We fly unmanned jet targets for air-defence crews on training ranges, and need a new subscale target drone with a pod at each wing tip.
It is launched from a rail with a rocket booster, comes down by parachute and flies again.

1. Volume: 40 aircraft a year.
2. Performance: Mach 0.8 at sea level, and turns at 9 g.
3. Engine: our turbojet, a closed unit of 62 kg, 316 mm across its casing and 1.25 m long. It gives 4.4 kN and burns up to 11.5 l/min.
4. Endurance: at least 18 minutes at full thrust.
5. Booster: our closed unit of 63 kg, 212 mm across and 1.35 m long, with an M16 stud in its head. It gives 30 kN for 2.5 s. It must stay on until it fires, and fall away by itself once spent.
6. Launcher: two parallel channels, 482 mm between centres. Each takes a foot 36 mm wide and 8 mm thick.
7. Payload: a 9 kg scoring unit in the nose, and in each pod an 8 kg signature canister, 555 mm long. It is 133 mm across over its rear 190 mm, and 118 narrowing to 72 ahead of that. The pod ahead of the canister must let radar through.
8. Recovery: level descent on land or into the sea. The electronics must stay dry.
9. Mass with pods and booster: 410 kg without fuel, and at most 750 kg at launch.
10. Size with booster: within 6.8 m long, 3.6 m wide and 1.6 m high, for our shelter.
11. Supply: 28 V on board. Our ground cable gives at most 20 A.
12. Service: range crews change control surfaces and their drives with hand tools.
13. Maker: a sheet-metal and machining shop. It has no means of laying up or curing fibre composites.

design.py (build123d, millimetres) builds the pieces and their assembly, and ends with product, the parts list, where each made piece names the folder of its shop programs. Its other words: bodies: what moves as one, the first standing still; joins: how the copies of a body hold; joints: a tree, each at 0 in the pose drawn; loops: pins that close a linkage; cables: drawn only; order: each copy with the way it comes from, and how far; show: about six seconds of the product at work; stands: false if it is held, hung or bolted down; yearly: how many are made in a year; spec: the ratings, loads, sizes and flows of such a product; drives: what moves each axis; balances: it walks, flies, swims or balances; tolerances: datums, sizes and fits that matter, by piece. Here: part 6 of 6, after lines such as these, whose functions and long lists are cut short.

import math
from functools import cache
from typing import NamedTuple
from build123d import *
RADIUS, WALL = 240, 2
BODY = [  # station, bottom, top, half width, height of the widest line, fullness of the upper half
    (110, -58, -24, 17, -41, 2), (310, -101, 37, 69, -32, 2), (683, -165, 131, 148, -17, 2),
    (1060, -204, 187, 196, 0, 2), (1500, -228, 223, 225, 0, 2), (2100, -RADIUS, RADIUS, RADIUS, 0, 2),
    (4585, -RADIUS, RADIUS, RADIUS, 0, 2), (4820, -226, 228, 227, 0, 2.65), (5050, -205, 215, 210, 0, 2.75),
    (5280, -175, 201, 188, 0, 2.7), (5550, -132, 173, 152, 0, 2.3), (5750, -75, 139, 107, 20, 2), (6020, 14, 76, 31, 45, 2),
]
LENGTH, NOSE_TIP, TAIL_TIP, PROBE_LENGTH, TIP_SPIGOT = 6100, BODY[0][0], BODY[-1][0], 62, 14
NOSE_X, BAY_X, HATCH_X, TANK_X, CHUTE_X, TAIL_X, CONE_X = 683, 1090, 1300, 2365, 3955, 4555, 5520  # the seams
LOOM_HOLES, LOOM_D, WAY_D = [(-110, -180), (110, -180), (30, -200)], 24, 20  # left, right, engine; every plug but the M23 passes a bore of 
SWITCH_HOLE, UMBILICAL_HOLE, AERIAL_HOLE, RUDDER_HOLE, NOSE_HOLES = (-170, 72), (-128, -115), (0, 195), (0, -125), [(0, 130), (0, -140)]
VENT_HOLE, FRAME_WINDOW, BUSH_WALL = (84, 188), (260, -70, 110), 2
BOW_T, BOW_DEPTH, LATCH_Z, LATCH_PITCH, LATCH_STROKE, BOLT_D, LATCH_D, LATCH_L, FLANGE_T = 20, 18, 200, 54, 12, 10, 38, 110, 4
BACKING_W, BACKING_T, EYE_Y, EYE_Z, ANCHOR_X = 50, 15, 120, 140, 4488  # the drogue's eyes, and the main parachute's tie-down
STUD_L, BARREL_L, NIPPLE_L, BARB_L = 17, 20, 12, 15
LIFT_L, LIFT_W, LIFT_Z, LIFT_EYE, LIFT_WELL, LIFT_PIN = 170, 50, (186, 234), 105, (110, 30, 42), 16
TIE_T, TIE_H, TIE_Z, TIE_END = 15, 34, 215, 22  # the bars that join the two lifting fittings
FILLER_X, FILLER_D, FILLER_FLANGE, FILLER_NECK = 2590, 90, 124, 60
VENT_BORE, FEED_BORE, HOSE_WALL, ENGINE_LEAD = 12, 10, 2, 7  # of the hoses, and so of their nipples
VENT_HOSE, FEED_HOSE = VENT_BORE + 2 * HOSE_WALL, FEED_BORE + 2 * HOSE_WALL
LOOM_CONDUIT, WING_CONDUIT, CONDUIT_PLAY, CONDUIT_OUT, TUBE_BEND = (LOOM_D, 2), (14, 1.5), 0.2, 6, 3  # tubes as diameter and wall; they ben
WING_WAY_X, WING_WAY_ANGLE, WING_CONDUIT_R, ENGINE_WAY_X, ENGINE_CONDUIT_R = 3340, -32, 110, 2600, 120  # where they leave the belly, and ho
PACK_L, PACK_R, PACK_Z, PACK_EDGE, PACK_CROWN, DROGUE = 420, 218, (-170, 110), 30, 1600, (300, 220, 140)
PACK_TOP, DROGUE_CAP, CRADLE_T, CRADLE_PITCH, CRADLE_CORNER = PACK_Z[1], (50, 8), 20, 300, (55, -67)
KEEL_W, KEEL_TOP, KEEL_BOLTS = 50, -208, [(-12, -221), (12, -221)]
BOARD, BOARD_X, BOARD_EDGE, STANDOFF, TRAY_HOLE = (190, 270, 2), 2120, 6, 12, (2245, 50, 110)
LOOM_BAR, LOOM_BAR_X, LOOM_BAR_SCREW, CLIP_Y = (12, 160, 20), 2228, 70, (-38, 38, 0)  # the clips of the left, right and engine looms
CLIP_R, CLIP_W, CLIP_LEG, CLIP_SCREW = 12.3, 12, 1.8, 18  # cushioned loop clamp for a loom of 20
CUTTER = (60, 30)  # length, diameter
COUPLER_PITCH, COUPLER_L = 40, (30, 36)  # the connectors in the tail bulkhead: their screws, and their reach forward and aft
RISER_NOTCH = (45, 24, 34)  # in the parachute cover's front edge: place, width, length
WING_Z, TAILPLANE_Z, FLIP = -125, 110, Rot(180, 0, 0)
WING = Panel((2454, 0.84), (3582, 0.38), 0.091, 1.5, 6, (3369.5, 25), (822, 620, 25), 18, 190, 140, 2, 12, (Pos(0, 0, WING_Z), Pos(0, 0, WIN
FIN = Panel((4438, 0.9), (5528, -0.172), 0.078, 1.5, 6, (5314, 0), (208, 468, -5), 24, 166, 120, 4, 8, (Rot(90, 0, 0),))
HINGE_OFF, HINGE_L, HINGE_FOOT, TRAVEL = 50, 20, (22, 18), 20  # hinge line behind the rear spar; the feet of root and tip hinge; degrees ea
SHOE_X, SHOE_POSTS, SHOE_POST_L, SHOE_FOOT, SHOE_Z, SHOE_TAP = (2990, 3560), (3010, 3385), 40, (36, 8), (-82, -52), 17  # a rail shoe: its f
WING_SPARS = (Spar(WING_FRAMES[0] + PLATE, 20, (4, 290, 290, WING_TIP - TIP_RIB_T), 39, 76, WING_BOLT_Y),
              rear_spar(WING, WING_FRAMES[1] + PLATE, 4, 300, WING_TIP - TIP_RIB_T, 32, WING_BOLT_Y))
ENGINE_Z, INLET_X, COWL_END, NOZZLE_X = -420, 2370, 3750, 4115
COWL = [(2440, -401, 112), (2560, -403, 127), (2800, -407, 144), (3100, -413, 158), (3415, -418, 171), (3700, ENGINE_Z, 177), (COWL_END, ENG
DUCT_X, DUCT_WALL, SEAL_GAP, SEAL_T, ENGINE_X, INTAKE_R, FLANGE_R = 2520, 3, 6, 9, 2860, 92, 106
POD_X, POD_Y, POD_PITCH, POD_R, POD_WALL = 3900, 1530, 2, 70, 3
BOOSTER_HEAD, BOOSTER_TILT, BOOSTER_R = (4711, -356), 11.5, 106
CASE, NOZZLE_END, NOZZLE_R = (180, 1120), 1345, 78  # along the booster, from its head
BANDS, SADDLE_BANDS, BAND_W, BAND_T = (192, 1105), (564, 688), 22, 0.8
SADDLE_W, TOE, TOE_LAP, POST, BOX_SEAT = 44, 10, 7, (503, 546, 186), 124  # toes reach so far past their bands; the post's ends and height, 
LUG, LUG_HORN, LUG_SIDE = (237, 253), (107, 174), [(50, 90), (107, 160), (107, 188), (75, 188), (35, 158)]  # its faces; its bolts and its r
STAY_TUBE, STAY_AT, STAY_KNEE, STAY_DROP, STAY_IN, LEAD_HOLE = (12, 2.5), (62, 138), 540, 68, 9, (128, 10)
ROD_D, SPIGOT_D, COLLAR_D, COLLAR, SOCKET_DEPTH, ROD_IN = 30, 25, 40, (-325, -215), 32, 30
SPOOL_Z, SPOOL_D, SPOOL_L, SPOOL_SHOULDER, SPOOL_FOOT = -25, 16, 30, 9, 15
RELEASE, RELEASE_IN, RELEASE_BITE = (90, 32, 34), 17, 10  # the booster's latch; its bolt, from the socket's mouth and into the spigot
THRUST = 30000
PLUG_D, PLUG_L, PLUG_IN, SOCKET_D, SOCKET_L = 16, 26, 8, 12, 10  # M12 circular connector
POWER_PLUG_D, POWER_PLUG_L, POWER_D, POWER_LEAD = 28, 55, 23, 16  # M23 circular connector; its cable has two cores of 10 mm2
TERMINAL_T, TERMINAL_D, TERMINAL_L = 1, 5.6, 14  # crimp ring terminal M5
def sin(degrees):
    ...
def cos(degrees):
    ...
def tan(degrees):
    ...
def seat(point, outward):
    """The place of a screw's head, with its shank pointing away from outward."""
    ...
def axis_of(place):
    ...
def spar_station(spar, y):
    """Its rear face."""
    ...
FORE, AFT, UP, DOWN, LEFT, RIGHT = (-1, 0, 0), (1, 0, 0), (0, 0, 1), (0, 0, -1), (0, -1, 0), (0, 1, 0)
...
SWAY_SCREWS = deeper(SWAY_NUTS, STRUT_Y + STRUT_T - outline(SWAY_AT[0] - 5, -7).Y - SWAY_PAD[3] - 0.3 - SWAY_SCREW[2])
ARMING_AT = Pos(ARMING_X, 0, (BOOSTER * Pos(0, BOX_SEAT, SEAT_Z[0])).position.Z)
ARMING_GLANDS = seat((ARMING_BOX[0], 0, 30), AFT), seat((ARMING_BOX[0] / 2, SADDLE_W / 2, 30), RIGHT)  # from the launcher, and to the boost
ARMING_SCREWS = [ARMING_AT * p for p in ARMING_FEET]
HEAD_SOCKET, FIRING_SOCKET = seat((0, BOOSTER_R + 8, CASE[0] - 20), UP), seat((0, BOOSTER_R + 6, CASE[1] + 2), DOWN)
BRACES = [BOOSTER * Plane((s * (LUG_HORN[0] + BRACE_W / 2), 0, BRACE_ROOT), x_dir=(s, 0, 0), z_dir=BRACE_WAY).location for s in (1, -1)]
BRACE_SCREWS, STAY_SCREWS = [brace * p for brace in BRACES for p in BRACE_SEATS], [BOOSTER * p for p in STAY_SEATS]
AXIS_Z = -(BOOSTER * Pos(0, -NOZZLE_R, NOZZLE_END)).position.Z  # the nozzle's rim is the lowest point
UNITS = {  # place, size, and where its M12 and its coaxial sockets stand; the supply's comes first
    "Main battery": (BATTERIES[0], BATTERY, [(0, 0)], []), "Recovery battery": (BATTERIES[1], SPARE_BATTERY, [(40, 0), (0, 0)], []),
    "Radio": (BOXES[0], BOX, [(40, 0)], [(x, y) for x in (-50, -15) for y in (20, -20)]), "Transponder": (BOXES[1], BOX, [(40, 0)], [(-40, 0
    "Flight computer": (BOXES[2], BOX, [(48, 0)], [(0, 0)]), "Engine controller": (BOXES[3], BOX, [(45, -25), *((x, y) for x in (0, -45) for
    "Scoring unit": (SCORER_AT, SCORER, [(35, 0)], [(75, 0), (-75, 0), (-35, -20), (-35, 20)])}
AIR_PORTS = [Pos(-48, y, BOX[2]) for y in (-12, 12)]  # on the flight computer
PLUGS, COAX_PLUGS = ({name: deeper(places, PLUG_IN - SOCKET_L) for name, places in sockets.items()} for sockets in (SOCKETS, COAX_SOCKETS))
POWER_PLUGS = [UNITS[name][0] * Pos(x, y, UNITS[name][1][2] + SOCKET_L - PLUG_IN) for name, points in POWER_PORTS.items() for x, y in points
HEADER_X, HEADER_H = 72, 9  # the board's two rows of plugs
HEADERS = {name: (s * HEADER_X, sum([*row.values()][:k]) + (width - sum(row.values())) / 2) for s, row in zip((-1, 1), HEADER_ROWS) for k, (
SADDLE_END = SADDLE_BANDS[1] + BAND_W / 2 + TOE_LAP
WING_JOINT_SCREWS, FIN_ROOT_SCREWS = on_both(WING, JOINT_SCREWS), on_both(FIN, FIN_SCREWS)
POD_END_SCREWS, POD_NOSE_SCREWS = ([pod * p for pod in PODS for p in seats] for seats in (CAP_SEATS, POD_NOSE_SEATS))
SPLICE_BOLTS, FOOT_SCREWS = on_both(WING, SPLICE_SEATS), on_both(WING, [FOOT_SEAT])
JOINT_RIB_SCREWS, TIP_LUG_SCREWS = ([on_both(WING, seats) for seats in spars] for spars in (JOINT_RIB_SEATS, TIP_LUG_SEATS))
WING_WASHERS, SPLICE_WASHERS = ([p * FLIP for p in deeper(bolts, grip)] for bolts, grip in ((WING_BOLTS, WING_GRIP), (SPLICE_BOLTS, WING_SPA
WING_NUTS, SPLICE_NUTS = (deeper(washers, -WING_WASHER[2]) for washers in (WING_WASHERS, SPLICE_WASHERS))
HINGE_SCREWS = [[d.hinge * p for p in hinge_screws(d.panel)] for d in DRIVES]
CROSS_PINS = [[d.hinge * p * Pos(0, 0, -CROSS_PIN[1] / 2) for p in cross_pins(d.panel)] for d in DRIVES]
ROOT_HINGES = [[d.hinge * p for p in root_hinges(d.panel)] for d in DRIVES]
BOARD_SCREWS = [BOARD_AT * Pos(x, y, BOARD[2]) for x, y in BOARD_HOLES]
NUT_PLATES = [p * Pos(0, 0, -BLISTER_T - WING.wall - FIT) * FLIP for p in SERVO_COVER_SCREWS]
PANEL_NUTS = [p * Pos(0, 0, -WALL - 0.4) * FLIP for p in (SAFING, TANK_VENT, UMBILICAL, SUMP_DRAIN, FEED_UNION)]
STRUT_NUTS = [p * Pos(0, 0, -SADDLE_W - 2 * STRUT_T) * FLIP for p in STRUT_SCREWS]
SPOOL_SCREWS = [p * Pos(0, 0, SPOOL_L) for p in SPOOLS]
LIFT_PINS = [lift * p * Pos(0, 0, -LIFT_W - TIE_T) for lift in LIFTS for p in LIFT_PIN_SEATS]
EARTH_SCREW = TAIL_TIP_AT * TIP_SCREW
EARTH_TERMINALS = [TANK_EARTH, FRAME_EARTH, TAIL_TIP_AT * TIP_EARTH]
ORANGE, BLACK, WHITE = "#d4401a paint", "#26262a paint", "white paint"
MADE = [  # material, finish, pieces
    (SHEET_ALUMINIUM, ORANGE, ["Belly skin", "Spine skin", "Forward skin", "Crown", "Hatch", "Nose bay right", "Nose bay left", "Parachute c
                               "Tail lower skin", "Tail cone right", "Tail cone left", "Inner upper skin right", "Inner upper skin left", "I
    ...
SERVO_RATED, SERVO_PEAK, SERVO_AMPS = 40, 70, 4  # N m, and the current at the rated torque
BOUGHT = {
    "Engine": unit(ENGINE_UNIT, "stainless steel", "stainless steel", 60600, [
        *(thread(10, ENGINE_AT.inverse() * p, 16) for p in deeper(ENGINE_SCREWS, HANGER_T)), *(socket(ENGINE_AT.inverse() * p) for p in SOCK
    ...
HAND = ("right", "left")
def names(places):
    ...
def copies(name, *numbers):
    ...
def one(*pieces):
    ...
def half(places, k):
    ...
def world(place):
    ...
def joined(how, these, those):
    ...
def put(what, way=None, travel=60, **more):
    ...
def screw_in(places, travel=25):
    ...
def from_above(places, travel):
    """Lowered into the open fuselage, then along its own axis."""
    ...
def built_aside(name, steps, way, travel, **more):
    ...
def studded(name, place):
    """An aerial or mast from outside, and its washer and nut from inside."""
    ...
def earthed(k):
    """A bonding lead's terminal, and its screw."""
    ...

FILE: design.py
def plugs_of(*units):
    return names([p for name in units for p in PLUGS[name] + COAX_PLUGS.get(name, [])])


def surface_of(k):
    """The copies of a control surface and of its torque shaft."""
    name, n = (("Aileron", k + 1), ("Elevator", k - 1), ("Rudder", 1))[k // 2]
    return f"{name}-{n}", f"{name} shaft-{n}"


def sandwich_of(k):
    """The copies of a control surface's core and of its two skins."""
    name, n = surface_of(k)[0].split("-")
    return f"{name} core-{n}", copies(f"{name} skin", 2 * int(n) - 1, 2 * int(n))


def rod_of(k):
    return f"Aileron link rod-{k + 1}" if k < 2 else f"Link rod-{k - 1}"


def root_numbers(k):
    first = sum(map(len, ROOT_HINGES[:k])) + 1
    return range(first, first + len(ROOT_HINGES[k]))


def hinge_steps(k, spar):
    """A control surface with its shaft, pin and hinges, screwed to its spar."""
    out, across_it, (surface, shaft), (core, skins) = axis_of(DRIVES[k].hinge), Plane(DRIVES[k].hinge).y_dir, surface_of(k), sandwich_of(k)
    return [put(surface), put(core, -Plane(DRIVES[k].hinge).x_dir), put(skins[0], across_it), put(skins[1], -across_it), put(shaft, -out, 100), *screw_in(CROSS_PINS[k], 45), put(f"Tip pin-{k + 1}", out),
            *(put(f"Root {part}-{n}", -out, 200) for n, way in zip(root_numbers(k), (1, -1)) for part in ("bush", "hinge")[::way]),
            put(f"Tip bush-{k + 1}", out), put(f"Tip hinge-{k + 1}", out), put(spar, Plane(DRIVES[k].hinge).x_dir), *screw_in(HINGE_SCREWS[k])]


def servo_steps(k):
    """The servo's plug and lever."""
    out = axis_of(DRIVES[k].hinge)
    return [put(f"Plug-{k + 1}", -out, 14), put(f"Lever-{2 * k + 2}", out, 15), *screw_in([SET_SCREWS[2 * k + 1]], 10)]


def through_ring(what, place, way, travel, y, jog):
    """Comes in from aft through the tail ring, at that side, and goes home against way; jog: a last move forward, between the elevators' servos."""
    first = Vector(way) * travel
    return put(what, path=[list(first), *[[35, 0, 0]] * jog, [0, y - (place.position + first).Y, 0], [400, 0, 0]])


def link_steps(k):
    """The shaft's lever, and the link with its two rod ends; in the tail they come through the tail ring."""
    d, near = DRIVES[k], 2 * k
    out, along = axis_of(d.hinge), Plane(d.frame).x_dir
    link = [put(rod_of(k))]
    for n, way in ((near + 1, -along), (near + 2, along)):
        link += [put(f"Jam nut-{n}", way, 20), put([f"Rod end-{n}", f"Rod end ball-{n}"], way, 20)]
    moves = [(f"Lever-{near + 1}", LEVERS[near], -out, 14), (*names([SET_SCREWS[near]]), SET_SCREWS[near], axis_of(SET_SCREWS[near]), 25),
             (f"@{d.name} link", ROD_ENDS[near], out * d.lies, 14), *((*names([p]), p, axis_of(p), 22) for p in LINK_SCREWS[near:near + 2])]
    y = math.copysign(60, ROD_ENDS[near].position.Y)
    return [{"group": f"{d.name} link", "steps": link}, *(put(what, way, travel) if d.panel is WING else through_ring(what, place, way, travel, y, d.panel is FIN)
                                                           for what, place, way, travel in moves)]


def servo_of(k):
    return [f"Servo-{k + 1}", f"Servo shaft-{k + 1}"]


def wing_parts(k):
    top, bottom = "AB" if k == 0 else "BA"
    return ([f"Inner upper skin {HAND[k]}-1", f"Outer skin {top}-{k + 1}"], [f"Inner lower skin {HAND[k]}-1", f"Outer skin {bottom}-{k + 1}"],
            *(f"{name}-{k + 1}" for name in ("Wing front spar", "Wing rear spar", "Root rib", "Joint rib")), f"Tip rib {HAND[k]}-1")


def wing_steps(k):
    upper, lower, front, rear, root, joint, tip = wing_parts(k)
    out, outward = axis_of(DRIVES[k].hinge), (RIGHT, LEFT)[k]
    to_spar, forward = axis_of(half(SPLICE_BOLTS, k)[0]), Plane(DRIVES[k].hinge).x_dir
    spars = [put(f"Root fitting-{k + 1}"), put(front, to_spar), *screw_in(half(SPLICE_BOLTS, k), 75), *screw_in(half(SPLICE_WASHERS, k) + half(SPLICE_NUTS, k), 20),
             put(joint, -to_spar), *screw_in(half(JOINT_RIB_SCREWS[0], k), 40), put(rear, AFT), *screw_in(half(FOOT_SCREWS, k) + half(JOINT_RIB_SCREWS[1], k), 35)]
    aileron = [{"group": f"{HAND[k]} spars", "steps": spars}, *hinge_steps(k, f"@{HAND[k]} spars"), put(f"Servo mount-{k + 1}", forward), *screw_in(half(MOUNT_SCREWS, k)),
               put(servo_of(k), -out, 30), *screw_in(half(WING_SERVO_SCREWS, k)), *servo_steps(k), *link_steps(k),
               put(tip, DOWN), *screw_in(half(TIP_LUG_SCREWS[0], k) + half(TIP_LUG_SCREWS[1], k), 40)]
    steps = [put(upper[0]), put(root, DOWN, 100), *built_aside(DRIVES[k].name, aileron, DOWN, 120), put(upper[1], UP),
             *built_aside(f"{HAND[k]} lower skin", [put(lower[0]), *screw_in(half(NUT_PLATES, k))], DOWN, 100), put(lower[1], DOWN),
             *screw_in(half(WING_JOINT_SCREWS, k)), put(f"Joint cuff-{k + 1}", FORE, 300), put(f"Wing blister {HAND[k]}-1", UP),
             put(f"Servo cover {HAND[k]}-1", DOWN), *screw_in(half(SERVO_COVER_SCREWS, k)), put(f"Rail shoe-{k + 1}", DOWN), *screw_in([screws[k] for screws in SHOE_SCREWS], 85)]
    bolts, washers, nuts = ([p for spar in (0, 1) for p in half(half(places, spar), k)] for places in (WING_BOLTS, WING_WASHERS, WING_NUTS))
    return [*built_aside(f"{HAND[k]} wing", steps, outward, 260), *screw_in(bolts, 65), *screw_in(washers + nuts, 20)]


def tailplane_parts(k):
    return (f"Tailplane upper skin {HAND[k]}-1", f"Tailplane lower skin {HAND[k]}-1",
            *(f"Tailplane {name}-{k + 1}" for name in ("front spar", "rear spar", "rib", "cap")))


def tailplane_steps(k):
    upper, lower, front, rear, box, cap = tailplane_parts(k)
    steps = [put(upper), put(front, DOWN), put(box, DOWN), *built_aside(DRIVES[k + 2].name, hinge_steps(k + 2, rear), DOWN, 60), put(lower, DOWN), put(cap, (RIGHT, LEFT)[k])]
    return built_aside(f"{HAND[k]} tailplane", steps, axis_of(DRIVES[k + 2].hinge), 230)


def pod_steps(k):
    n, aft, up = k + 1, Plane(PODS[k]).x_dir, axis_of(PODS[k])
    nose = [put(f"Pod nose half-{2 * n}"), put([f"Pod sleeve-{n}", f"Pod tip-{n}"], up, 90), put(f"Pod nose half-{2 * n - 1}", up, 90)]
    steps = [put(f"Pod tube-{n}"), put(copies("Pod ring", 2 * n - 1, 2 * n), -aft, 420), put(f"Pod canister-{n}", -aft, 240), put(f"Pod end-{n}", aft, 140), put(f"Pod disc-{n}", aft),
             *built_aside(f"{HAND[k]} pod nose", nose, -aft, 400), *screw_in(half(POD_END_SCREWS, k) + half(POD_NOSE_SCREWS, k)), put(f"Pod pad-{2 * n - 1}", RIGHT), put(f"Pod pad-{2 * n}", LEFT)]
    return [*built_aside(f"{HAND[k]} pod", steps, (RIGHT, LEFT)[k], 60), *screw_in(half(POD_SCREWS, k), 180)]


BOOSTER_AXIS = axis_of(BOOSTER)
FIN_STEPS = [put("Fin skin left-1"), *(put(name, RIGHT) for name in one("Fin front spar", "Fin nose rib", "Fin box rib")),
             *built_aside("rudder", hinge_steps(4, "Fin rear spar-1"), RIGHT, 60), put("Fin skin right-1", RIGHT), *screw_in(FIN_ROOT_SCREWS), put("Fin cap-1", UP),
             *(put(f"Fin patch aerial-{k}", axis_of(p), 20) for k, p in enumerate(FIN_PATCHES, 1))]
TAIL_FRAME_STEPS = [put("Rear tail frame-1"), *screw_in(RUDDER_BUSH), *earthed(1), put("Servo shelf-1", FORE, 260), *screw_in(SHELF_SCREWS),
                    *(put(servo_of(k), axis_of(DRIVES[k].hinge), 100) for k in (2, 3, 4)), *screw_in(SHELF_SERVO_SCREWS), *(step for k in (2, 3, 4) for step in servo_steps(k)),
                    put(names(TAIL_STRUTS[1]), FORE), *screw_in(FRAME_STRUT_SCREWS[2], 35), put("Front tail frame-1", FORE), *screw_in(FRAME_STRUT_SCREWS[1], 35),
                    put(names(TAIL_STRUTS[0]), FORE), *screw_in(FRAME_STRUT_SCREWS[0], 35)]
TAIL_STEPS = [put("Tail upper skin-1"), put("Tail ring-1", DOWN, 260), *built_aside("tail frames", TAIL_FRAME_STEPS, DOWN, 260),
              *tailplane_steps(0), *tailplane_steps(1), *link_steps(2), *link_steps(3), *built_aside("fin", FIN_STEPS, UP, 220), *link_steps(4),
              *screw_in(TAIL_BOLTS[0] + TAIL_BOLTS[1], 60), *built_aside("tail belly", [put("Tail lower skin-1"), *studded("Beacon-1", BEACON)], DOWN, 260),
              *screw_in(sum(TAIL_BELLY_SCREWS, [])), *(put(f"Sway spool-{k}", axis_of(p)) for k, p in enumerate(SPOOLS, 1)), *screw_in(SPOOL_SCREWS, 55),
              put("Sway pad right-1", RIGHT), put("Sway pad left-1", LEFT)]
TRAY_UNITS = list(UNITS)[:-1]
TRAY_STEPS = [put("Tray-1"), put(one(*TRAY_UNITS), UP), *screw_in(BOX_SCREWS[:-4]),
              put(copies("Standoff", *range(1, len(STANDOFFS) + 1)), UP), put("Distribution board-1", UP), *screw_in(BOARD_SCREWS), put(plugs_of(*TRAY_UNITS) + names(POWER_PLUGS), UP),
              put("Loom bar-1", UP), *screw_in(LOOM_BAR_SCREWS, 30), *screw_in(CLIPS + CLIP_SCREWS)]
LEDGE_STEPS = [[put(f"Tray ledge-{k + 1}"), put(half(copies("Buffer", *range(1, len(BUFFERS) + 1)), k), UP), *screw_in(half(BUFFER_SCREWS, k))] for k in range(2)]
LIFT_STEPS = [put("Lifting tie-1"), *(step for k, lift in enumerate(LIFTS) for step in built_aside(
    f"lifting fitting {k + 1}", [put(f"Lifting fitting-{k + 1}"), *screw_in(half(LIFT_PINS, k), 90)], LEFT, 60)), put("Lifting tie-2", LEFT)]
COVER_STEPS = [put("Parachute cover-1"), put("Cover rail-1", LEFT), put("Cover rail-2", RIGHT), put(copies("Cover bow", 1, 2), AFT, 600), *screw_in(COVER_SCREWS)]

BOOSTER_STEPS = [put(one("Booster head", "Booster case", "Booster nozzle")), put(one("Saddle", "Stay lug"), Plane(BOOSTER).y_dir),
                 put([*copies("Saddle band", 1, 2, 3), "Case band-1"], in_place="opened"),
                 *(put(name, -BOOSTER_AXIS) for name in one("Thrust rod", "Thrust stud", "Thrust spigot")), put("Arming box-1", UP), *screw_in(ARMING_SCREWS),
                 put("Sway strut right-1", RIGHT), put("Sway strut left-1", LEFT), *screw_in(STRUT_SCREWS, 85), *screw_in(STRUT_NUTS),
                 *(step for k, out in enumerate((RIGHT, LEFT)) for step in (
                     *built_aside(f"{HAND[k]} stay", [put(f"Saddle stay {HAND[k]}-1"), put(f"Stay knuckle-{k + 1}", UP)], out, 60),
                     put(f"Head brace-{k + 1}", out), put(f"Brace tip-{k + 1}", axis_of(BRACES[k])))),
                 *screw_in(KNUCKLE_SCREWS + STAY_SCREWS + BRACE_SCREWS, 35), *screw_in(SWAY_NUTS + SWAY_SCREWS, 35)]
HANGER_SEALS, TONGUE_SEALS = ["Front hanger seal-1", *copies("Rear hanger seal", 1, 2)], [f"{end} tongue seal {hand}-1" for end in ("Front", "Rear") for hand in HAND]
BENT_CONDUITS = [*copies("Wing conduit", 1, 2), "Engine conduit-1"]
TANK_STEPS = [put("Longeron-1"), put(["Tank wall-1", "Wing frame-1"], LEFT), put(copies("Wing conduit", 1, 2), AFT, 1000), put("Engine conduit-1", path=[[40, 0, 0], [0, 0, -250]]),
              put("Wing frame-2", LEFT), put("Longeron-2", LEFT), put(copies("Loom conduit", 1, 2), AFT, 1100), put("Parachute bulkhead-1", AFT),
              put("Vent valve-1", AFT), *screw_in(FRAME_BUSHES, 15), *earthed(0), put("Door gasket-1", FORE), put("Tank door-1", FORE), *screw_in(DOOR_SCREWS)]
ORDER = [
    put("Belly skin-1"), *(put(name, axis_of(p), 45) for name, p in zip(one("Umbilical socket", "Sump drain", "Feed union"), (UMBILICAL, SUMP_DRAIN, FEED_UNION))), *screw_in(PANEL_NUTS[2:], 40),
    put(one("Tank bulkhead", "Tail bulkhead", "Fuel strainer"), UP, 500), *screw_in(TANK_BUSHES, 15), *studded("Drain mast-1", DRAIN),
    # forward fuselage: its sills and keel are screwed on from the empty tank bay
    *built_aside("forward fuselage", [
        put("Forward skin-1"), put(one("Bay frame", "Hatch frame"), UP, 450), *screw_in([NOSE_BUSH, *FORWARD_VENTS]), put("Hatch sill right-1", LEFT), put("Hatch sill left-1", RIGHT),
        put("Forward keel-1", UP, 450), *from_above(FRONT_BEAM_SCREWS, 100), *(put(name, path=[[-60, 0, 0], [0, 0, 450]]) for name in names(TRIM_WEIGHTS)), *from_above(TRIM_SCREWS, 70), *screw_in(TRIM_NUTS),
        *studded("Blade aerial-3", BLADES[2]), *studded("Blade aerial-4", BLADES[3]), *studded("Belly aerial-1", BELLY_BLADE), *studded("Pitot mast-1", PITOT),
        *built_aside("crown", [put("Crown-1"), *studded("Blade aerial-1", BLADES[0]), *studded("Blade aerial-2", BLADES[1])], UP, 250), *screw_in(CROWN_SCREWS)], FORE, 60),
    *from_above(REAR_SILL_SCREWS + REAR_KEEL_SCREWS, 75), *screw_in(FORWARD_SCREWS),
    # centre fuselage, keel and wings
    *built_aside("tank frames", TANK_STEPS, UP, 500), *screw_in(BELLY_SCREWS), *screw_in([*WING_WAYS, ENGINE_WAY], 15), put("Bay sill-1", LEFT), put("Bay sill-2", RIGHT),
    put("Keel beam-1", UP, 500), *screw_in(KEEL_SCREWS, 70), put("Cord anchor-1", UP),
    *built_aside("keel fitting", [put("Keel fitting-1"), put(copies("Keel spacer", 1, 2), UP)], DOWN, 60), *screw_in(FITTING_SCREWS, 65),
    put(one("Keel fairing front", "Keel fairing rear"), DOWN), *screw_in(sum(BLADE_SCREWS, []), 50), put(one("Booster latch", "Booster bolt"), UP, 100), *screw_in(RELEASE_SCREWS),
    put(copies("Engine hanger", 1, 2, 3), DOWN, 120), *screw_in(HANGER_SCREWS, 45), put(one("Pylon rail right", "Pylon rail left"), DOWN), *wing_steps(0), *wing_steps(1),
    put(HANGER_SEALS + TONGUE_SEALS, in_place="poured"),
    # fuel and recovery
    put("Fuel pump-1", AFT, 230), put("Cord cutter-1", AFT), *screw_in(PUMP_SCREWS + CUTTER_SCREWS, 90),
    put("Eye backing-1", FORE), put(copies("Riser eye", 1, 2), AFT), put(copies("Tail connector", 1, 2), FORE), *screw_in(COUPLER_SCREWS, 40), put(names(CRADLES), UP, 350),
    *(put([f"Latch-{k}", f"Latch bolt-{k}"], -axis_of(p), 130) for k, p in enumerate(LATCHES, 1)), *screw_in(LATCH_SCREWS),
    *built_aside("lifting beam", LIFT_STEPS, UP, 80), *screw_in(LIFT_SCREWS, 35),
    *built_aside("spine", [put("Spine skin-1"), put("Filler-1", DOWN), *studded("Satellite aerial-1", SATELLITE),
                           put("Tank vent-1", axis_of(TANK_VENT), 40), put("Safing switch-1", axis_of(SAFING), 30), *screw_in(PANEL_NUTS[:2], 35)], UP, 300), *screw_in(SPINE_SCREWS),
    put(copies("Well seal", 1, 2), in_place="poured"),
    # equipment bay and nose
    *built_aside("front ledge", LEDGE_STEPS[0], UP, 450), *built_aside("rear ledge", LEDGE_STEPS[1], None, 0, path=[[-10, 0, 0], [0, 0, 450]]), *screw_in(LEDGE_SCREWS, 90),
    *built_aside("tray", TRAY_STEPS, UP, 450), *screw_in(TRAY_SCREWS),
    *built_aside("hatch", [put("Hatch-1"), put("Hatch bow-1", DOWN, 250), *screw_in(HATCH_BOW_SCREWS)], UP, 260), *screw_in(HATCH_SCREWS),
    put("Scoring unit-1", FORE, 100), *screw_in(BOX_SCREWS[-4:]), put(plugs_of("Scoring unit"), FORE),
    *built_aside("nose bay", [put("Nose bay right-1"), put("Nose ring-1", LEFT, 200), put("Nose bay left-1", LEFT, 200),
                              *(put(f"Nose patch aerial-{k}", axis_of(p), 20) for k, p in enumerate(NOSE_PATCHES, 1))], FORE, 300), *screw_in(BAY_SCREWS),
    *built_aside("nose cone", [put("Nose cone right-1"), put("Nose cone left-1", LEFT),
                               *built_aside("nose tip", [put("Nose tip-1"), put("Hose nipple-1", AFT), put("Probe-1", FORE)], FORE, 60)], FORE, 60), *screw_in(NOSE_SCREWS),
    # tail
    *built_aside("tail", TAIL_STEPS, AFT, 120), *screw_in(BULKHEAD_STRUT_SCREWS, 35), *screw_in(TAIL_SCREWS),
    *built_aside("tail cone", [put("Tail cone right-1"), put("Tail cone left-1", LEFT), *built_aside("tail tip", [put("Tail tip-1"), *earthed(2), *screw_in([EARTH_SCREW])], AFT, 60),
                               put("Vent scoop right-1", RIGHT), put("Vent scoop left-1", LEFT)], AFT, 60), *screw_in(CONE_SCREWS),
    # engine and nacelle
    put("Heat shield right-1", RIGHT), put("Heat shield left-1", LEFT), *screw_in(SHIELD_SCREWS),
    {"group": "engine", "steps": [put(one("Engine", "Engine rotor")), put(plugs_of("engine"), FORE, 20), put("Engine blanket-1", in_place="tied")]},
    {"group": "exhaust", "steps": [put("Cowl ring-1"), put("Exhaust fairing-1", AFT), *screw_in(FAIRING_SCREWS)]},  # it is slid over the jet pipe, and goes up on the engine's trolley
    put(["@engine", "@exhaust"], DOWN, 150), *screw_in(ENGINE_SCREWS), *screw_in(RING_SCREWS, 35),
    *built_aside("nacelle", [put("Cowl right-1"), put("Cowl left-1", LEFT), *built_aside("inlet", [put("Inlet duct-1"), put("Duct seal-1", AFT)], AFT, 1300), put("Inlet lip-1", FORE)], FORE, 950),
    *screw_in(COWL_SCREWS),
    # parachutes, pods and booster
    put("Main parachute-1", UP, 450), put("Drogue-1", UP, 150),
    *built_aside("parachute cover", COVER_STEPS, UP, 260, aside={f"Latch bolt-{k}": list(axis_of(p) * LATCH_STROKE) for k, p in enumerate(LATCHES, 1)}),
    *pod_steps(0), *pod_steps(1), *built_aside("booster", BOOSTER_STEPS, BOOSTER_AXIS, 150, aside={"Booster bolt-1": [0, 0, LATCH_STROKE]}),
]
TANK_FRAMES = [*one("Tank bulkhead", "Tank wall", "Parachute bulkhead"), *copies("Wing frame", 1, 2), *copies("Longeron", 1, 2)]
JOINS = [  # glue: structural epoxy on anodised faces, and elastic sealant under plastic parts; weld: TIG, dressed flush before painting
    *joined("glue", one("Belly skin", "Spine skin"), TANK_FRAMES),
    *joined("glue", one("Belly skin"), [*one("Tail bulkhead", "Keel beam", "Pylon rail right", "Pylon rail left", "Fuel strainer"), *copies("Bay sill", 1, 2), *names(CRADLES)]),
    *joined("glue", one("Belly skin"), [*HANGER_SEALS, *TONGUE_SEALS, *names([ENGINE_WAY])]), *([seal, f"Engine hanger-{k}", "glue"] for k, seal in enumerate(HANGER_SEALS, 1)),
    *([seal, f"Root fitting-{k % 2 + 1}", "glue"] for k, seal in enumerate(TONGUE_SEALS)), *([f"Well seal-{k}", f"Lifting fitting-{k}", "glue"] for k in (1, 2)),
    *joined("glue", one("Tank wall"), [*copies("Loom conduit", 1, 2), *BENT_CONDUITS, "Vent valve-1"]), *joined("glue", one("Parachute bulkhead"), copies("Loom conduit", 1, 2)),
    *([conduit, bush, "glue"] for conduit, bush in zip(BENT_CONDUITS, names([*WING_WAYS, ENGINE_WAY]))), *joined("press", one("Keel fitting"), copies("Keel spacer", 1, 2)),
    *joined("glue", one("Spine skin"), [*copies("Well seal", 1, 2), "Filler-1"]), *([f"Tail cone {h}-1", f"Vent scoop {h}-1", "glue"] for h in HAND),
    *joined("glue", one("Tail lower skin"), one("Sway pad right", "Sway pad left")), *joined("glue", one("Forward skin"), names(FORWARD_VENTS)),
    *joined("glue", one("Forward skin"), one("Bay frame", "Hatch frame", "Tank bulkhead", "Hatch sill right", "Hatch sill left", "Forward keel")),
    *joined("glue", one("Nose bay right", "Nose bay left"), one("Nose ring")), *(["Nose bay " + h + "-1", f"Nose patch aerial-{k}", "glue"] for k, h in enumerate(HAND, 1)),
    *([f"{name} right-1", f"{name} left-1", "weld"] for name in ("Nose cone", "Nose bay", "Tail cone", "Cowl")),
    *joined("glue", one("Nose cone right", "Nose cone left"), one("Nose tip")), *joined("glue", one("Tail cone right", "Tail cone left"), one("Tail tip")),
    *joined("glue", one("Tail upper skin"), one("Front tail frame", "Rear tail frame", "Tail ring")),
    *joined("glue", one("Cowl right", "Cowl left", "Inlet duct"), one("Inlet lip")), ["Inlet duct-1", "Duct seal-1", "glue"],
    *joined("rests", one("Main parachute"), names(CRADLES)), ["Drogue-1", "Main parachute-1", "rests"],
    *(join for k in range(2) for join in joined("press", [f"Lifting fitting-{k + 1}"], names(half(LIFT_PINS, k)))),
    *(join for frame, parts in (("Tank bulkhead-1", TANK_BUSHES), ("Bay frame-1", [NOSE_BUSH]), ("Rear tail frame-1", RUDDER_BUSH), *((f"Wing frame-{k + 1}", [FRAME_BUSHES[k]]) for k in range(2)))
      for join in joined("glue", [frame], names(parts))),
    *([f"Saddle stay {h}-1", f"Stay knuckle-{k}", "weld"] for k, h in enumerate(HAND, 1)),
    *joined("glue", one("Fin skin left", "Fin skin right"), one("Fin front spar", "Fin rear spar", "Fin cap")), ["Fin skin left-1", "Fin skin right-1", "glue"],
    *([f"Fin skin {h}-1", f"Fin patch aerial-{k}", "glue"] for k, h in enumerate(HAND, 1)),
    *joined("clamp", [*copies("Saddle band", 1, 2, 3), "Case band-1"], one("Booster case")), *joined("clamp", copies("Saddle band", 1, 2), one("Saddle")), ["Saddle band-3", "Stay lug-1", "clamp"],
]
for k in range(2):
    upper, lower, front, rear, root, joint, tip = wing_parts(k)
    JOINS += [*joined("glue", upper + lower, [front, rear]), *joined("glue", [upper[0], lower[0]], [root, joint, f"Joint cuff-{k + 1}"]),
              *joined("glue", lower[:1], names(half(NUT_PLATES, k))), *joined("glue", [upper[1], lower[1]], [tip]), [upper[1], f"Wing blister {HAND[k]}-1", "glue"],
              *([a, b, "glue"] for a, b in zip(upper, lower))]
    upper, lower, *inside = tailplane_parts(k)
    JOINS += [*joined("glue", [upper, lower], inside), [upper, lower, "glue"]]
    halves = copies("Pod nose half", 2 * k + 1, 2 * k + 2)
    JOINS += [[*halves, "glue"], *joined("glue", halves, [f"Pod tip-{k + 1}", f"Pod sleeve-{k + 1}"]),
              [f"Pod end-{k + 1}", f"Pod disc-{k + 1}", "glue"], *joined("glue", [f"Pod tube-{k + 1}"], [*copies("Pod ring", 2 * k + 1, 2 * k + 2), *copies("Pod pad", 2 * k + 1, 2 * k + 2)])]

BODIES, JOINTS, LOOPS, DRIVEN = {"airframe": one("Belly skin")}, [], [], []
for k, d in enumerate(DRIVES):
    (surface, shaft), near, far, axis = surface_of(k), 2 * k + 1, 2 * k + 2, list(axis_of(d.hinge))
    arm = lambda n: [f"{name}-{n}" for name in ("Lever", "Set screw", "Link screw", "Rod end ball")]
    core, skins = sandwich_of(k)
    BODIES |= {d.name: [surface, core, *skins, shaft, f"Tip pin-{k + 1}", *names(CROSS_PINS[k]), *arm(near)], f"{d.name} servo": [f"Servo shaft-{k + 1}", *arm(far)],
               f"{d.name} link": [rod_of(k), *copies("Rod end", near, far), *copies("Jam nut", near, far)]}
    JOINTS += [{"name": d.name, "type": "hinge", "on": "airframe", "moves": d.name, "at": world(d.hinge), "axis": axis, "range": [-TRAVEL, TRAVEL]},
               {"name": f"{d.name} servo", "type": "hinge", "on": "airframe", "moves": f"{d.name} servo", "at": world(SERVOS[k]), "axis": axis},
               {"name": f"{d.name} link", "type": "hinge", "on": d.name, "moves": f"{d.name} link", "at": world(ROD_ENDS[2 * k]), "axis": axis}]
    LOOPS += [{"between": [f"{d.name} link", f"{d.name} servo"], "at": world(ROD_ENDS[2 * k + 1]), "axis": axis}]
    DRIVEN += [{"joint": d.name, "by": servo_of(k), "rated": SERVO_RATED, "peak": SERVO_PEAK, "speed": 115}]
    JOINS += [[surface, core, "glue"], *joined("glue", skins, [surface, core]),
              [surface, f"Tip pin-{k + 1}", "glue"], *joined("press", [surface], names(CROSS_PINS[k])), [f"Tip hinge-{k + 1}", f"Tip bush-{k + 1}", "press"],
              *([f"Root hinge-{n}", f"Root bush-{n}", "press"] for n in root_numbers(k))]
for name, place, case, bolt in (("front latch", LATCHES[0], "Latch-1", "Latch bolt-1"), ("rear latch", LATCHES[1], "Latch-2", "Latch bolt-2"), ("booster latch", RELEASE_AT, "Booster latch-1", "Booster bolt-1")):
    BODIES[name] = [bolt]
    JOINTS += [{"name": name, "type": "slide", "on": "airframe", "moves": name, "at": world(place), "axis": list(axis_of(place)), "range": [0, LATCH_STROKE]}]
    DRIVEN += [{"joint": name, "by": [case, bolt], "rated": 800, "peak": 1200, "speed": 12}]
BODIES |= {
    "engine rotor": one("Engine rotor"),
    "parachute cover": [*one("Parachute cover"), *copies("Cover rail", 1, 2), *copies("Cover bow", 1, 2), *names(COVER_SCREWS)],
    "booster": [*one("Booster head", "Booster case", "Booster nozzle", "Thrust rod", "Thrust stud", "Thrust spigot", "Saddle", "Stay lug", "Arming box", "Case band"),
                *(f"{name} {hand}-1" for name in ("Sway strut", "Saddle stay") for hand in HAND), *(copy for name in ("Head brace", "Brace tip", "Stay knuckle") for copy in copies(name, 1, 2)),
                *copies("Saddle band", 1, 2, 3), *names(STRUT_SCREWS + STRUT_NUTS + ARMING_SCREWS + BRACE_SCREWS + STAY_SCREWS + KNUCKLE_SCREWS + SWAY_SCREWS + SWAY_NUTS)],
}
UNLATCHED = {"front latch": LATCH_STROKE, "rear latch": LATCH_STROKE}
JOINTS += [
    {"name": "engine rotor", "type": "hinge", "on": "airframe", "moves": "engine rotor", "at": world(ENGINE_AT), "axis": list(AFT)},
    {"name": "parachute cover", "type": "slide", "on": "airframe", "moves": "parachute cover", "at": world(Pos(CHUTE_MID, 0, 0)), "axis": list(UP), "range": [0, 350],
     "after": UNLATCHED, "comes_out": True, "holds_by": "load"},  # the bolts hold it; freed, it is thrown off by the drogue's spring
    {"name": "booster", "type": "slide", "on": "airframe", "moves": "booster", "at": world(SOCKET_AT), "axis": list(BOOSTER_AXIS), "range": [0, 400],
     "after": {"booster latch": LATCH_STROKE}, "comes_out": True, "holds_by": "load"},  # its thrust holds it home, and drag draws it off
]
DRIVEN += [{"joint": "engine rotor", "by": one("Engine", "Engine rotor"), "rated": 1, "peak": 2, "speed": 36000}]  # only its starter, estimated from 28 V and 30 A


class Bend(NamedTuple):
    """A cable's corner in a conduit."""
    point: Vector
    radius: float


def cable(d, finish, *corners, body="airframe"):
    """Straight from corner to corner, with bends of a little over three diameters' radius."""
    radii = [c.radius if isinstance(c, Bend) else 3.2 * d for c in corners]
    corners = [Vector(c.point if isinstance(c, Bend) else c) + Vector(0, 0, AXIS_Z) for c in corners]
    ways = [(b - a).normalized() for a, b in zip(corners, corners[1:])]
    through = [(corners[0], ways[0])]
    for corner, radius, before, after in zip(corners[1:], radii[1:], ways, ways[1:]):
        back = max(radius * tan(before.get_angle(after) / 2), 2)
        through += [(corner - before * back, before), (corner + after * back, after)]
    return {"d": d, "finish": finish, "through": [[body, list(point), list(way)] for point, way in [*through, (corners[-1], ways[-1])]]}


def lead(place, start, length):
    """Leaves a socket or nipple along its axis."""
    return [(place * Pos(0, 0, z)).position for z in (start, start + length)]


def plug(name, k=0, length=30, plugs=PLUGS):
    return lead(plugs[name][k], PLUG_L, length)


def rising(start, z):
    return [start, Vector(start.X, start.Y, z)]


def header(name, z=-30):
    return rising((BOARD_AT * Pos(*HEADERS[name], BOARD[2] + HEADER_H)).position, z)


def lane(hole, across_by, up_by, *stations):
    """Along the fuselage, through that hole of each frame."""
    return [(x, hole[0] + across_by, hole[1] + up_by) for x in stations]


def through_clip(start, hole, across_by, up_by, z):
    """From above the tray, down through the clip of that loom and the tray's opening."""
    x, y = LOOM_BAR_X + LOOM_BAR[0] / 2 + CLIP_R + up_by, CLIP_Y[LOOM_HOLES.index(hole)] + across_by
    return [*start, (x, y, start[-1].Z), (x, y, z)]


def down_aft(start, hole, across_by, up_by, end):
    """Through its clip, and aft through the tank bulkhead."""
    return [*through_clip(start, hole, across_by, up_by, hole[1] + up_by), *lane(hole, across_by, up_by, TANK_X - 55, end)]


def to_tail(d, finish, start, hole, across_by, up_by, *beyond):
    """The two halves of a lead that parts at a connector in the tail bulkhead."""
    face = TAIL_X - HALF_W
    return (cable(d, finish, *down_aft(start, hole, across_by, up_by, face - COUPLER_L[0])),
            cable(d, finish, *lane(hole, across_by, up_by, face + COUPLER_L[1], TAIL_X + 50), *beyond))


def nipple(place, size, side, length=50):
    return lead(place * seat((0, 0, size[1] / 2 + 3), (side, 0, 0)), size[0] / 2 + BARB_L, length)


def gland(place, size, length):
    return lead(place * seat((0, 0, size[1] / 2 + 3), LEFT), size[1] / 2, length)


def in_conduit(turn, way, d, across_by=0, out_by=0):
    """Into a bent conduit from the dry bay, round its bend, and out past its bush. out_by: toward the outside of that bend."""
    first, corner, last = way
    points = [(turn * Pos(x, y, across_by)).position for x, y in ((first.X - 22, first.Y - out_by), (corner.X + out_by, corner.Y - out_by), (last.X + out_by, RADIUS + 2 * d - 16))]
    return [points[0], Bend(points[1], TUBE_BEND * d + out_by), points[2]]


def to_latch(k, *way):
    return [*way, *lead(LATCHES[k] * seat((0, LATCH_D / 2 + 3, -FLANGE_T + 1), RIGHT), 0, 12)[::-1]]


def terminal(k, length):
    return lead(EARTH_TERMINALS[k] * seat((0, 0, TERMINAL_D / 2), AFT), TERMINAL_L, length)


def air_port(k, z):
    return rising((BOXES[2] * AIR_PORTS[k] * Pos(0, 0, NIPPLE_L)).position, z)


def inward(place, depth, length):
    return lead(place * FLIP, depth, length)


def on_booster(*corners):
    """From its axis: up, behind its head, and to the right."""
    return [(BOOSTER * Pos(sum(right), up, z)).position for up, z, *right in corners]


def riser(y, lift, *way):
    """From the main parachute through the cover's notch, and along the spine to a lifting pin. Flat webbing, taped down and painted over"""
    x, pin_at = CHUTE_X + HALF_W + 2.5, (lift * Pos(LIFT_EYE, 0, TIE_Z + LIFT_PIN / 2 + 1)).position
    on_top = [(station, side, math.sqrt((RADIUS + 2.2) ** 2 - side ** 2)) for station, side in ((x, y), *way, (pin_at.X + 40, 0))]
    return cable(2, ORANGE, (4085, y, PACK_TOP), (4085, y, 185), (x, y, 185), *on_top, pin_at)


WIRE, COAX, HOSE, CORD, BRAID = "black rubber", "#b08a5a plastic", "#3a5f9e rubber", "#c9c3ac fabric", "tin"  # fuel hoses are conductive, with a clip at each end
LEFT_LOOM, RIGHT_LOOM, ENGINE_LOOM = LOOM_HOLES
ECU, VENT_RISER_X, PUMP_LEAD_X = "Engine controller", TANK_VENT.position.X + 6, 4016

# Supply, all 28 V: the engine's generator (30 A, 40 A fuse), the main battery (80 A, 70 A fuse) and, on the ground, the umbilical each feed the board's bus.
# The umbilical is limited to 20 A: it runs the avionics and keeps the battery full. The engine starts on the battery, which then gives 59 A, and 74 for a moment with all servos at their peak.
# Bus: transponder, engine controller and scoring unit (2 A fuses each). Essential rail, fed through diodes from the bus and from the recovery battery (5 A):
# flight computer and radio. The key switch is the stop: off; on, which enables both batteries; armed, which also makes the three rails below live.
# Armed rail, behind a 70 A relay: five servos (4 A, 7 A peak, 7.5 A fuses; each has its own driver and position sensor).
# Engine rail, behind a 70 A relay and a 50 A fuse: the engine controller's power input (32.6 A). That controller drives the starter (30 A), the fuel pump (2.2 A)
# and the shut-off valve (0.4 A), each by its own cable, and reads the engine's sensors. It stops the fuel when the engine stops, on command, and when commands cease.
# Recovery rail, from the essential one through a pole of the key switch: the cover's two latches (1 A each) and the cord cutter (0.5 A), with 2 A fuses and their own drivers.
# The booster's latch (1 A) shares the rear latch's plug and fuse; the two never run together. The booster is fired from the launcher, and takes nothing from the aircraft.
# All of these take the flight computer's commands, by their own address, from the data pair in their supply cable. It reads the air data and the satellite aerial.
# Every plug on the board latches or is screwed on, and fits only headers of its own kind and pin-out. The battery's and the engine controller's M23 plugs use three pins a pole,
# the starter's and the generator's two. Each battery's enable and thermistor wires have their own plug, and each aerial has its own coaxial one.
CABLES = [
    *(cable(d, WIRE, *header(name, z), *rising(plug(name)[0], z)[::-1]) for name, d, z in (
        ("Recovery battery", 6, 110), ("Radio", 6, 95), ("Transponder", 6, 82), ("Flight computer", 6, 70), (ECU, 6, 62))),
    *(cable(POWER_LEAD, WIRE, *header(name, z), *rising(lead(place, POWER_PLUG_L, 0)[0], z)[::-1]) for name, place, z in zip(("Main battery", "engine power"), POWER_PLUGS, (160, 120))),
    cable(6, WIRE, *header("Scoring unit", 130), *lane(NOSE_HOLES[0], 8, -8, 1400, 900), *plug("Scoring unit", 0, 36)[::-1]),
    cable(5, WIRE, *header("safing", SWITCH_HOLE[1]), *lane(SWITCH_HOLE, 0, 0, 2290), *inward(SAFING, BARREL_L, 35)[::-1]),
    *(cable(3, WIRE, *rising(plug(name, -1)[0], 135), (1560, -125, 135), (2000, -125, 135), *lane(SWITCH_HOLE, 0, up_by, 2200, 2290), *inward(SAFING, BARREL_L, 35)[::-1])
      for name, up_by in (("Main battery", 4), ("Recovery battery", -4))),
    cable(8, WIRE, *through_clip(header("umbilical", -12), ENGINE_LOOM, -4, 4, -145), *lane(UMBILICAL_HOLE, 0, 0, 2280), *inward(UMBILICAL, BARREL_L, 48)[::-1]),
    *(cable(6, WIRE, *down_aft(header(f"{hand} aileron"), loom, s * 6, 0, TANK_X), *in_conduit(turn, WING_CONDUIT_WAY, WING_CONDUIT[0]), (WING_WAY_X, s * 290, WING_Z), *plug("servo", k, 260)[::-1])
      for k, (hand, s, loom, turn) in enumerate(zip(HAND, (1, -1), (RIGHT_LOOM, LEFT_LOOM), WING_CONDUITS))),
    *(part for k, (hand, s, loom) in enumerate(zip(HAND, (1, -1), (RIGHT_LOOM, LEFT_LOOM)), 2)
      for part in to_tail(6, WIRE, header(f"{hand} elevator", -40), loom, -s * 3, -5, (5000, s * 50, -80), (5150, s * 14, -10), *plug("servo", k, 14)[::-1])),
    *to_tail(6, WIRE, header("rudder", -20), RIGHT_LOOM, -3, 4, *lane(RUDDER_HOLE, 0, 0, 4950), *plug("servo", 4, 37)[::-1]),
    *(cable(ENGINE_LEAD, WIRE, *down_aft(start, ENGINE_LOOM, across_by, up_by, TANK_X), *in_conduit(ENGINE_CONDUIT, ENGINE_CONDUIT_WAY, LOOM_D, *bundle), *plug("engine", k, 170)[::-1])
      for k, (start, across_by, up_by, bundle) in enumerate(((plug(ECU, 1, 40), -4, -4, (-3.6, -2.1)), (plug(ECU, 2, 48), 4, 4, (0, 4.2)), (header("generator", 0), 4, -4, (3.6, -2.1))))),
    *(cable(4, WIRE, *down_aft(plug(ECU, k, length), loom, *offsets, PUMP_LEAD_X), *lead(PUMP_AT * gland_at, SOCKET_L, PUMP_LEAD_X - PUMP_AT.position.X - FLANGE_T - SOCKET_L)[::-1])
      for k, length, loom, offsets, gland_at in ((3, 78, LEFT_LOOM, (-3, -6.5), PUMP_GLANDS[0]), (4, 84, RIGHT_LOOM, (2, -7), PUMP_GLANDS[1]))),
    cable(4, WIRE, *down_aft(header("front latch", -48), LEFT_LOOM, 3, 4, 4005), *to_latch(0, (4005, -70, 60), (3990, -70, 166))),
    cable(4, WIRE, *down_aft(header("rear latch", -42), LEFT_LOOM, -1, 7, 4478), *to_latch(1, (4515, -70, -60), (4527, 0, 120))),
    cable(4, WIRE, *down_aft(header("rear latch", -36), LEFT_LOOM, -1, 1.5, 4320), *lead(RELEASE_AT * seat((0, -RELEASE[1] / 2, RELEASE[2] / 2), LEFT), 0, 30)[::-1]),
    cable(4, WIRE, *down_aft(header("cutter", -48), RIGHT_LOOM, 2, 6, 4022), (4022, 60, -100), *gland(CUTTER_AT, CUTTER, 60)[::-1]),
    cable(4, COAX, *rising(plug("Flight computer", plugs=COAX_PLUGS)[0], AERIAL_HOLE[1]), *lane(AERIAL_HOLE, 0, 0, 2250), *inward(SATELLITE, STUD_L, 28)[::-1]),
    *(cable(4, COAX, *rising(plug(name, k, plugs=COAX_PLUGS)[0], 100), *((x, math.copysign(20, place.position.Y), z) for x, z in ((1610, 100), (1400, 100), (1250, 60))), *inward(place, STUD_L, 45)[::-1])
      for name, k, place in (*(("Radio", k, blade) for k, blade in enumerate(BLADES)), ("Transponder", 0, BELLY_BLADE))),
    *(cable(3, COAX, *plug("Scoring unit", k, 40, COAX_PLUGS), *inward(place, 0, 44)[::-1]) for k, place in enumerate(NOSE_PATCHES)),
    *(part for k, (place, up_by) in enumerate(zip(FIN_PATCHES, (2, -2)), 2) for part in to_tail(
        3, COAX, [*plug("Scoring unit", k, 50, COAX_PLUGS), *map(Vector, lane(NOSE_HOLES[0], -8, up_by - 4, 890, 1400))], LEFT_LOOM, 7, up_by, (5000, up_by, 0),
        (FIN_WAY.position.X, up_by, 0), (FIN_WAY.position.X, up_by, 560), *inward(place, 0, FIN.wall + 12)[::-1])),
    cable(5, HOSE, *air_port(0, 112), (1400, -40, 112), (1250, -40, 40), *inward(PITOT, STUD_L + NIPPLE_L, 45)[::-1]),
    cable(5, HOSE, *air_port(1, 140), *lane(NOSE_HOLES[0], 0, 4, 1500), (1400, 0, 120), (1140, 0, 120), (1000, 0, 130), (700, 0, 40), (200, 0, BODY[0][4]), (NOSE_TIP + TIP_SPIGOT + NIPPLE_L, 0, BODY[0][4])),
    # The pump draws from the strainer on the tank's floor behind the wing, where a climb gathers the fuel, and its air trap covers 5 s at 11.5 l/min.
    # It feeds the engine through the union in the belly. The tank breathes by the float valve at its top, and lasts 22 minutes at full thrust and about 50 in cruise.
    cable(VENT_HOSE, HOSE, lead(VENT_VALVE_AT, 40 + BARB_L, 0)[0], *lane(VENT_HOLE, 0, 0, VENT_RISER_X), (VENT_RISER_X, VENT_HOLE[0], 18), inward(TANK_VENT, BARREL_L + BARB_L, 0)[0]),
    *(cable(FEED_HOSE, HOSE, start := lead(PUMP_AT * port, BARB_L, 0)[0], (end.X, 0, start.Z), end)
      for port, end in zip(PUMP_NIPPLES, (lead(STRAINER_AT, 14 + BARB_L, 0)[0], inward(FEED_UNION, BARREL_L + BARB_L, 0)[0]))),
    cable(FEED_HOSE, HOSE, lead(FEED_UNION, 3 + BARB_L, 0)[0], lead(ENGINE_PORTS[3], SOCKET_L, 0)[0]),
    # Bonding leads of 4 mm2 join the filler and the tail tip, which takes the earthing lead, to the metal airframe.
    cable(3, BRAID, *terminal(0, 26), (FILLER_X + 70, TANK_EARTH.position.Y, 205), (FILLER_X + FILLER_NECK / 2, 0, 205)),
    cable(3, BRAID, *terminal(1, 15), (CONE_X - 40, 50, -70), (TAIL_TIP - 60, 24, BODY[-1][4]), *terminal(2, 10)[::-1]),
    # Recovery: the latches free the cover, and the drogue springs out and slows the aircraft on a loop that runs through both eyes and the cutter.
    # The cutter then parts that loop and the cord that ties the main parachute down to its anchor in the keel beam, and the drogue draws the main out by its lazy leg.
    # The main's two risers go to the lifting pins, before and behind the centre of mass, so the aircraft comes down level.
    *(cable(6, CORD, *nipple(CUTTER_AT, CUTTER, s, 25), (4006, s * 116, 123), (4020, s * 126, 156), (CHUTE_MID - DROGUE[0] / 2, s * 60, 160)) for s in (1, -1)),
    *(cable(4, CORD, *nipple(CUTTER_AT, CUTTER, s, 15), (4070, s * 125, PACK_TOP + 2.5), (ANCHOR_X, s * 125, PACK_TOP + 2.5), (ANCHOR_X, s * 7, KEEL_TOP + 44)) for s in (1, -1)),
    cable(6, CORD, (CHUTE_MID + DROGUE[0] / 2, 0, 160), (4428, 0, 160), (4428, 0, PACK_TOP)),
    riser(RISER_NOTCH[0] + 3, LIFTS[0], (3900, 22), (2900, 22)), riser(RISER_NOTCH[0] - 3, LIFTS[1], (3900, 0)),
    # The launcher's firing lead plugs in at the booster's nozzle. From there a lead runs along the case to the arming box, and another from that, through the lug, to the head.
    cable(6, "#a9aaa6 rubber", *lead(ARMING_AT * ARMING_GLANDS[0], 4, 22), *on_booster((BOOSTER_R + 22, SADDLE_END), (BOOSTER_R + 6, SADDLE_END + 50)), (BOOSTER * FIRING_SOCKET).position, body="booster"),
    cable(6, WIRE, *lead(ARMING_AT * ARMING_GLANDS[1], 4, 20), *on_booster((116, SADDLE_BANDS[0], 44), (116, POST[0] - 30, 44), (LEAD_HOLE[0], LUG[1] + 60), (LEAD_HOLE[0], BANDS[0] - BAND_W)),
          (BOOSTER * HEAD_SOCKET).position, body="booster"),
    # An earthing braid in a sleeve joins the head to the spigot's collar, and so to the aircraft.
    cable(8, WIRE, *on_booster((COLLAR_D / 2 - 1, COLLAR[1] - 10), (28, COLLAR[1] + 15), (28, -14), (101, 58), (BOOSTER_R + 6, 94), (BOOSTER_R + 7, CASE[0] - 50)), body="booster"),
]

product = {
    "name": "Jet target drone",
    "yearly": 40,
    "pieces": {**{name: {"folder": name.lower().replace(" ", "_"), "material": material, "finish": finish} for material, finish, group in MADE for name in group}, **BOUGHT},
    "bodies": BODIES,
    "joins": JOINS,
    "joints": JOINTS,
    "loops": LOOPS,
    "drives": DRIVEN,
    "cables": CABLES,
    "order": ORDER,
    "show": [
        {"move": {"engine rotor": 720, "booster latch": LATCH_STROKE, "right elevator": -TRAVEL, "left elevator": TRAVEL}, "seconds": 1},
        {"move": {"engine rotor": 1440, "booster": 400, "right elevator": 0, "left elevator": 0}, "seconds": 1},
        {"move": {"engine rotor": 2160, "right aileron": TRAVEL, "left aileron": TRAVEL, "rudder": TRAVEL}, "seconds": 1},
        {"move": {"engine rotor": 2880, "right aileron": -TRAVEL, "left aileron": -TRAVEL, "rudder": -TRAVEL, "right elevator": TRAVEL, "left elevator": -TRAVEL}, "seconds": 1.2},
        {"move": {**{d.name: 0 for d in DRIVES}, **UNLATCHED}, "seconds": 1.2},
        {"move": {"parachute cover": 350}, "seconds": 1},
    ],
    "tolerances": {"together": [["Root fitting", name] for name in ("Wing frame", "Wing front spar", "Wing rear spar")] + [["Wing frame", "Wing rear spar"]]},
    "stands": False,
    "balances": True,
    "spec": {"size": [LENGTH, 2 * (POD_Y + POD_R), None], "volts": 28, "grams": 313000 + 2 * 14000 + 67000,
             "flows": [{"of": "air", "bar": 0.7, "in": world(Pos(INLET_X + 40, 0, COWL[0][1])), "out": world(Pos(ENGINE_X - 70, 0, ENGINE_Z)), "bore": 170}],  # the inlet; fuel runs in the hoses
             "loads": [*({"joint": d.name, "newton_metres": SERVO_RATED} for d in DRIVES), {"on": "Engine-1", "newtons": 4400, "way": list(FORE)},
                       *({"on": copy, "newtons": THRUST, "way": list(-BOOSTER_AXIS), "at": world(place)} for copy, place in (("Thrust rod-1", BOOSTER), ("Keel fitting-1", SOCKET_AT))),  # the launch
                       *({"on": f"Sway strut {hand}-1", "newtons": 900, "way": [0, s * sin(25), cos(25)], "at": world(spool * Pos(0, 0, SPOOL_L / 2))}
                         for hand, s, spool in zip(HAND, (1, -1), SPOOLS)),  # the booster's weight at 2 g, and the side load of its thrust
                       *({"on": f"Rail shoe-{k}", "newtons": 6600, "way": list(UP), "at": world(shoe * Pos(3470, 0, SHOE_Z[0]))} for k, shoe in enumerate(SHOES, 1)),  # the fuelled aircraft on its rail, at 2 g
                       {"on": "Lifting pin-3", "newtons": 14700, "way": list(UP)},  # the rear pin's share of the main parachute's opening, at 4 g
                       *({"on": f"Riser eye-{k}", "newtons": 9600, "way": [cos(45), s * sin(45), 0]} for k, s in ((1, 1), (2, -1))),  # the drogue's opening, at 3 g: both legs of its loop
                       {"on": "Cord anchor-1", "newtons": 1200, "way": list(UP)},  # the packed main parachute, at 4 g
                       *({"on": f"Wing front spar-{k}", "newtons": 16000, "way": list(UP), "at": world(place * Pos(spar_station(WING_SPARS[0], 700) - 12, 700, 0))}
                         for k, place in enumerate(WING.places, 1))]},  # each wing's lift less its weight, at 9 g with a quarter of the fuel left, or 6 g with full tanks
}
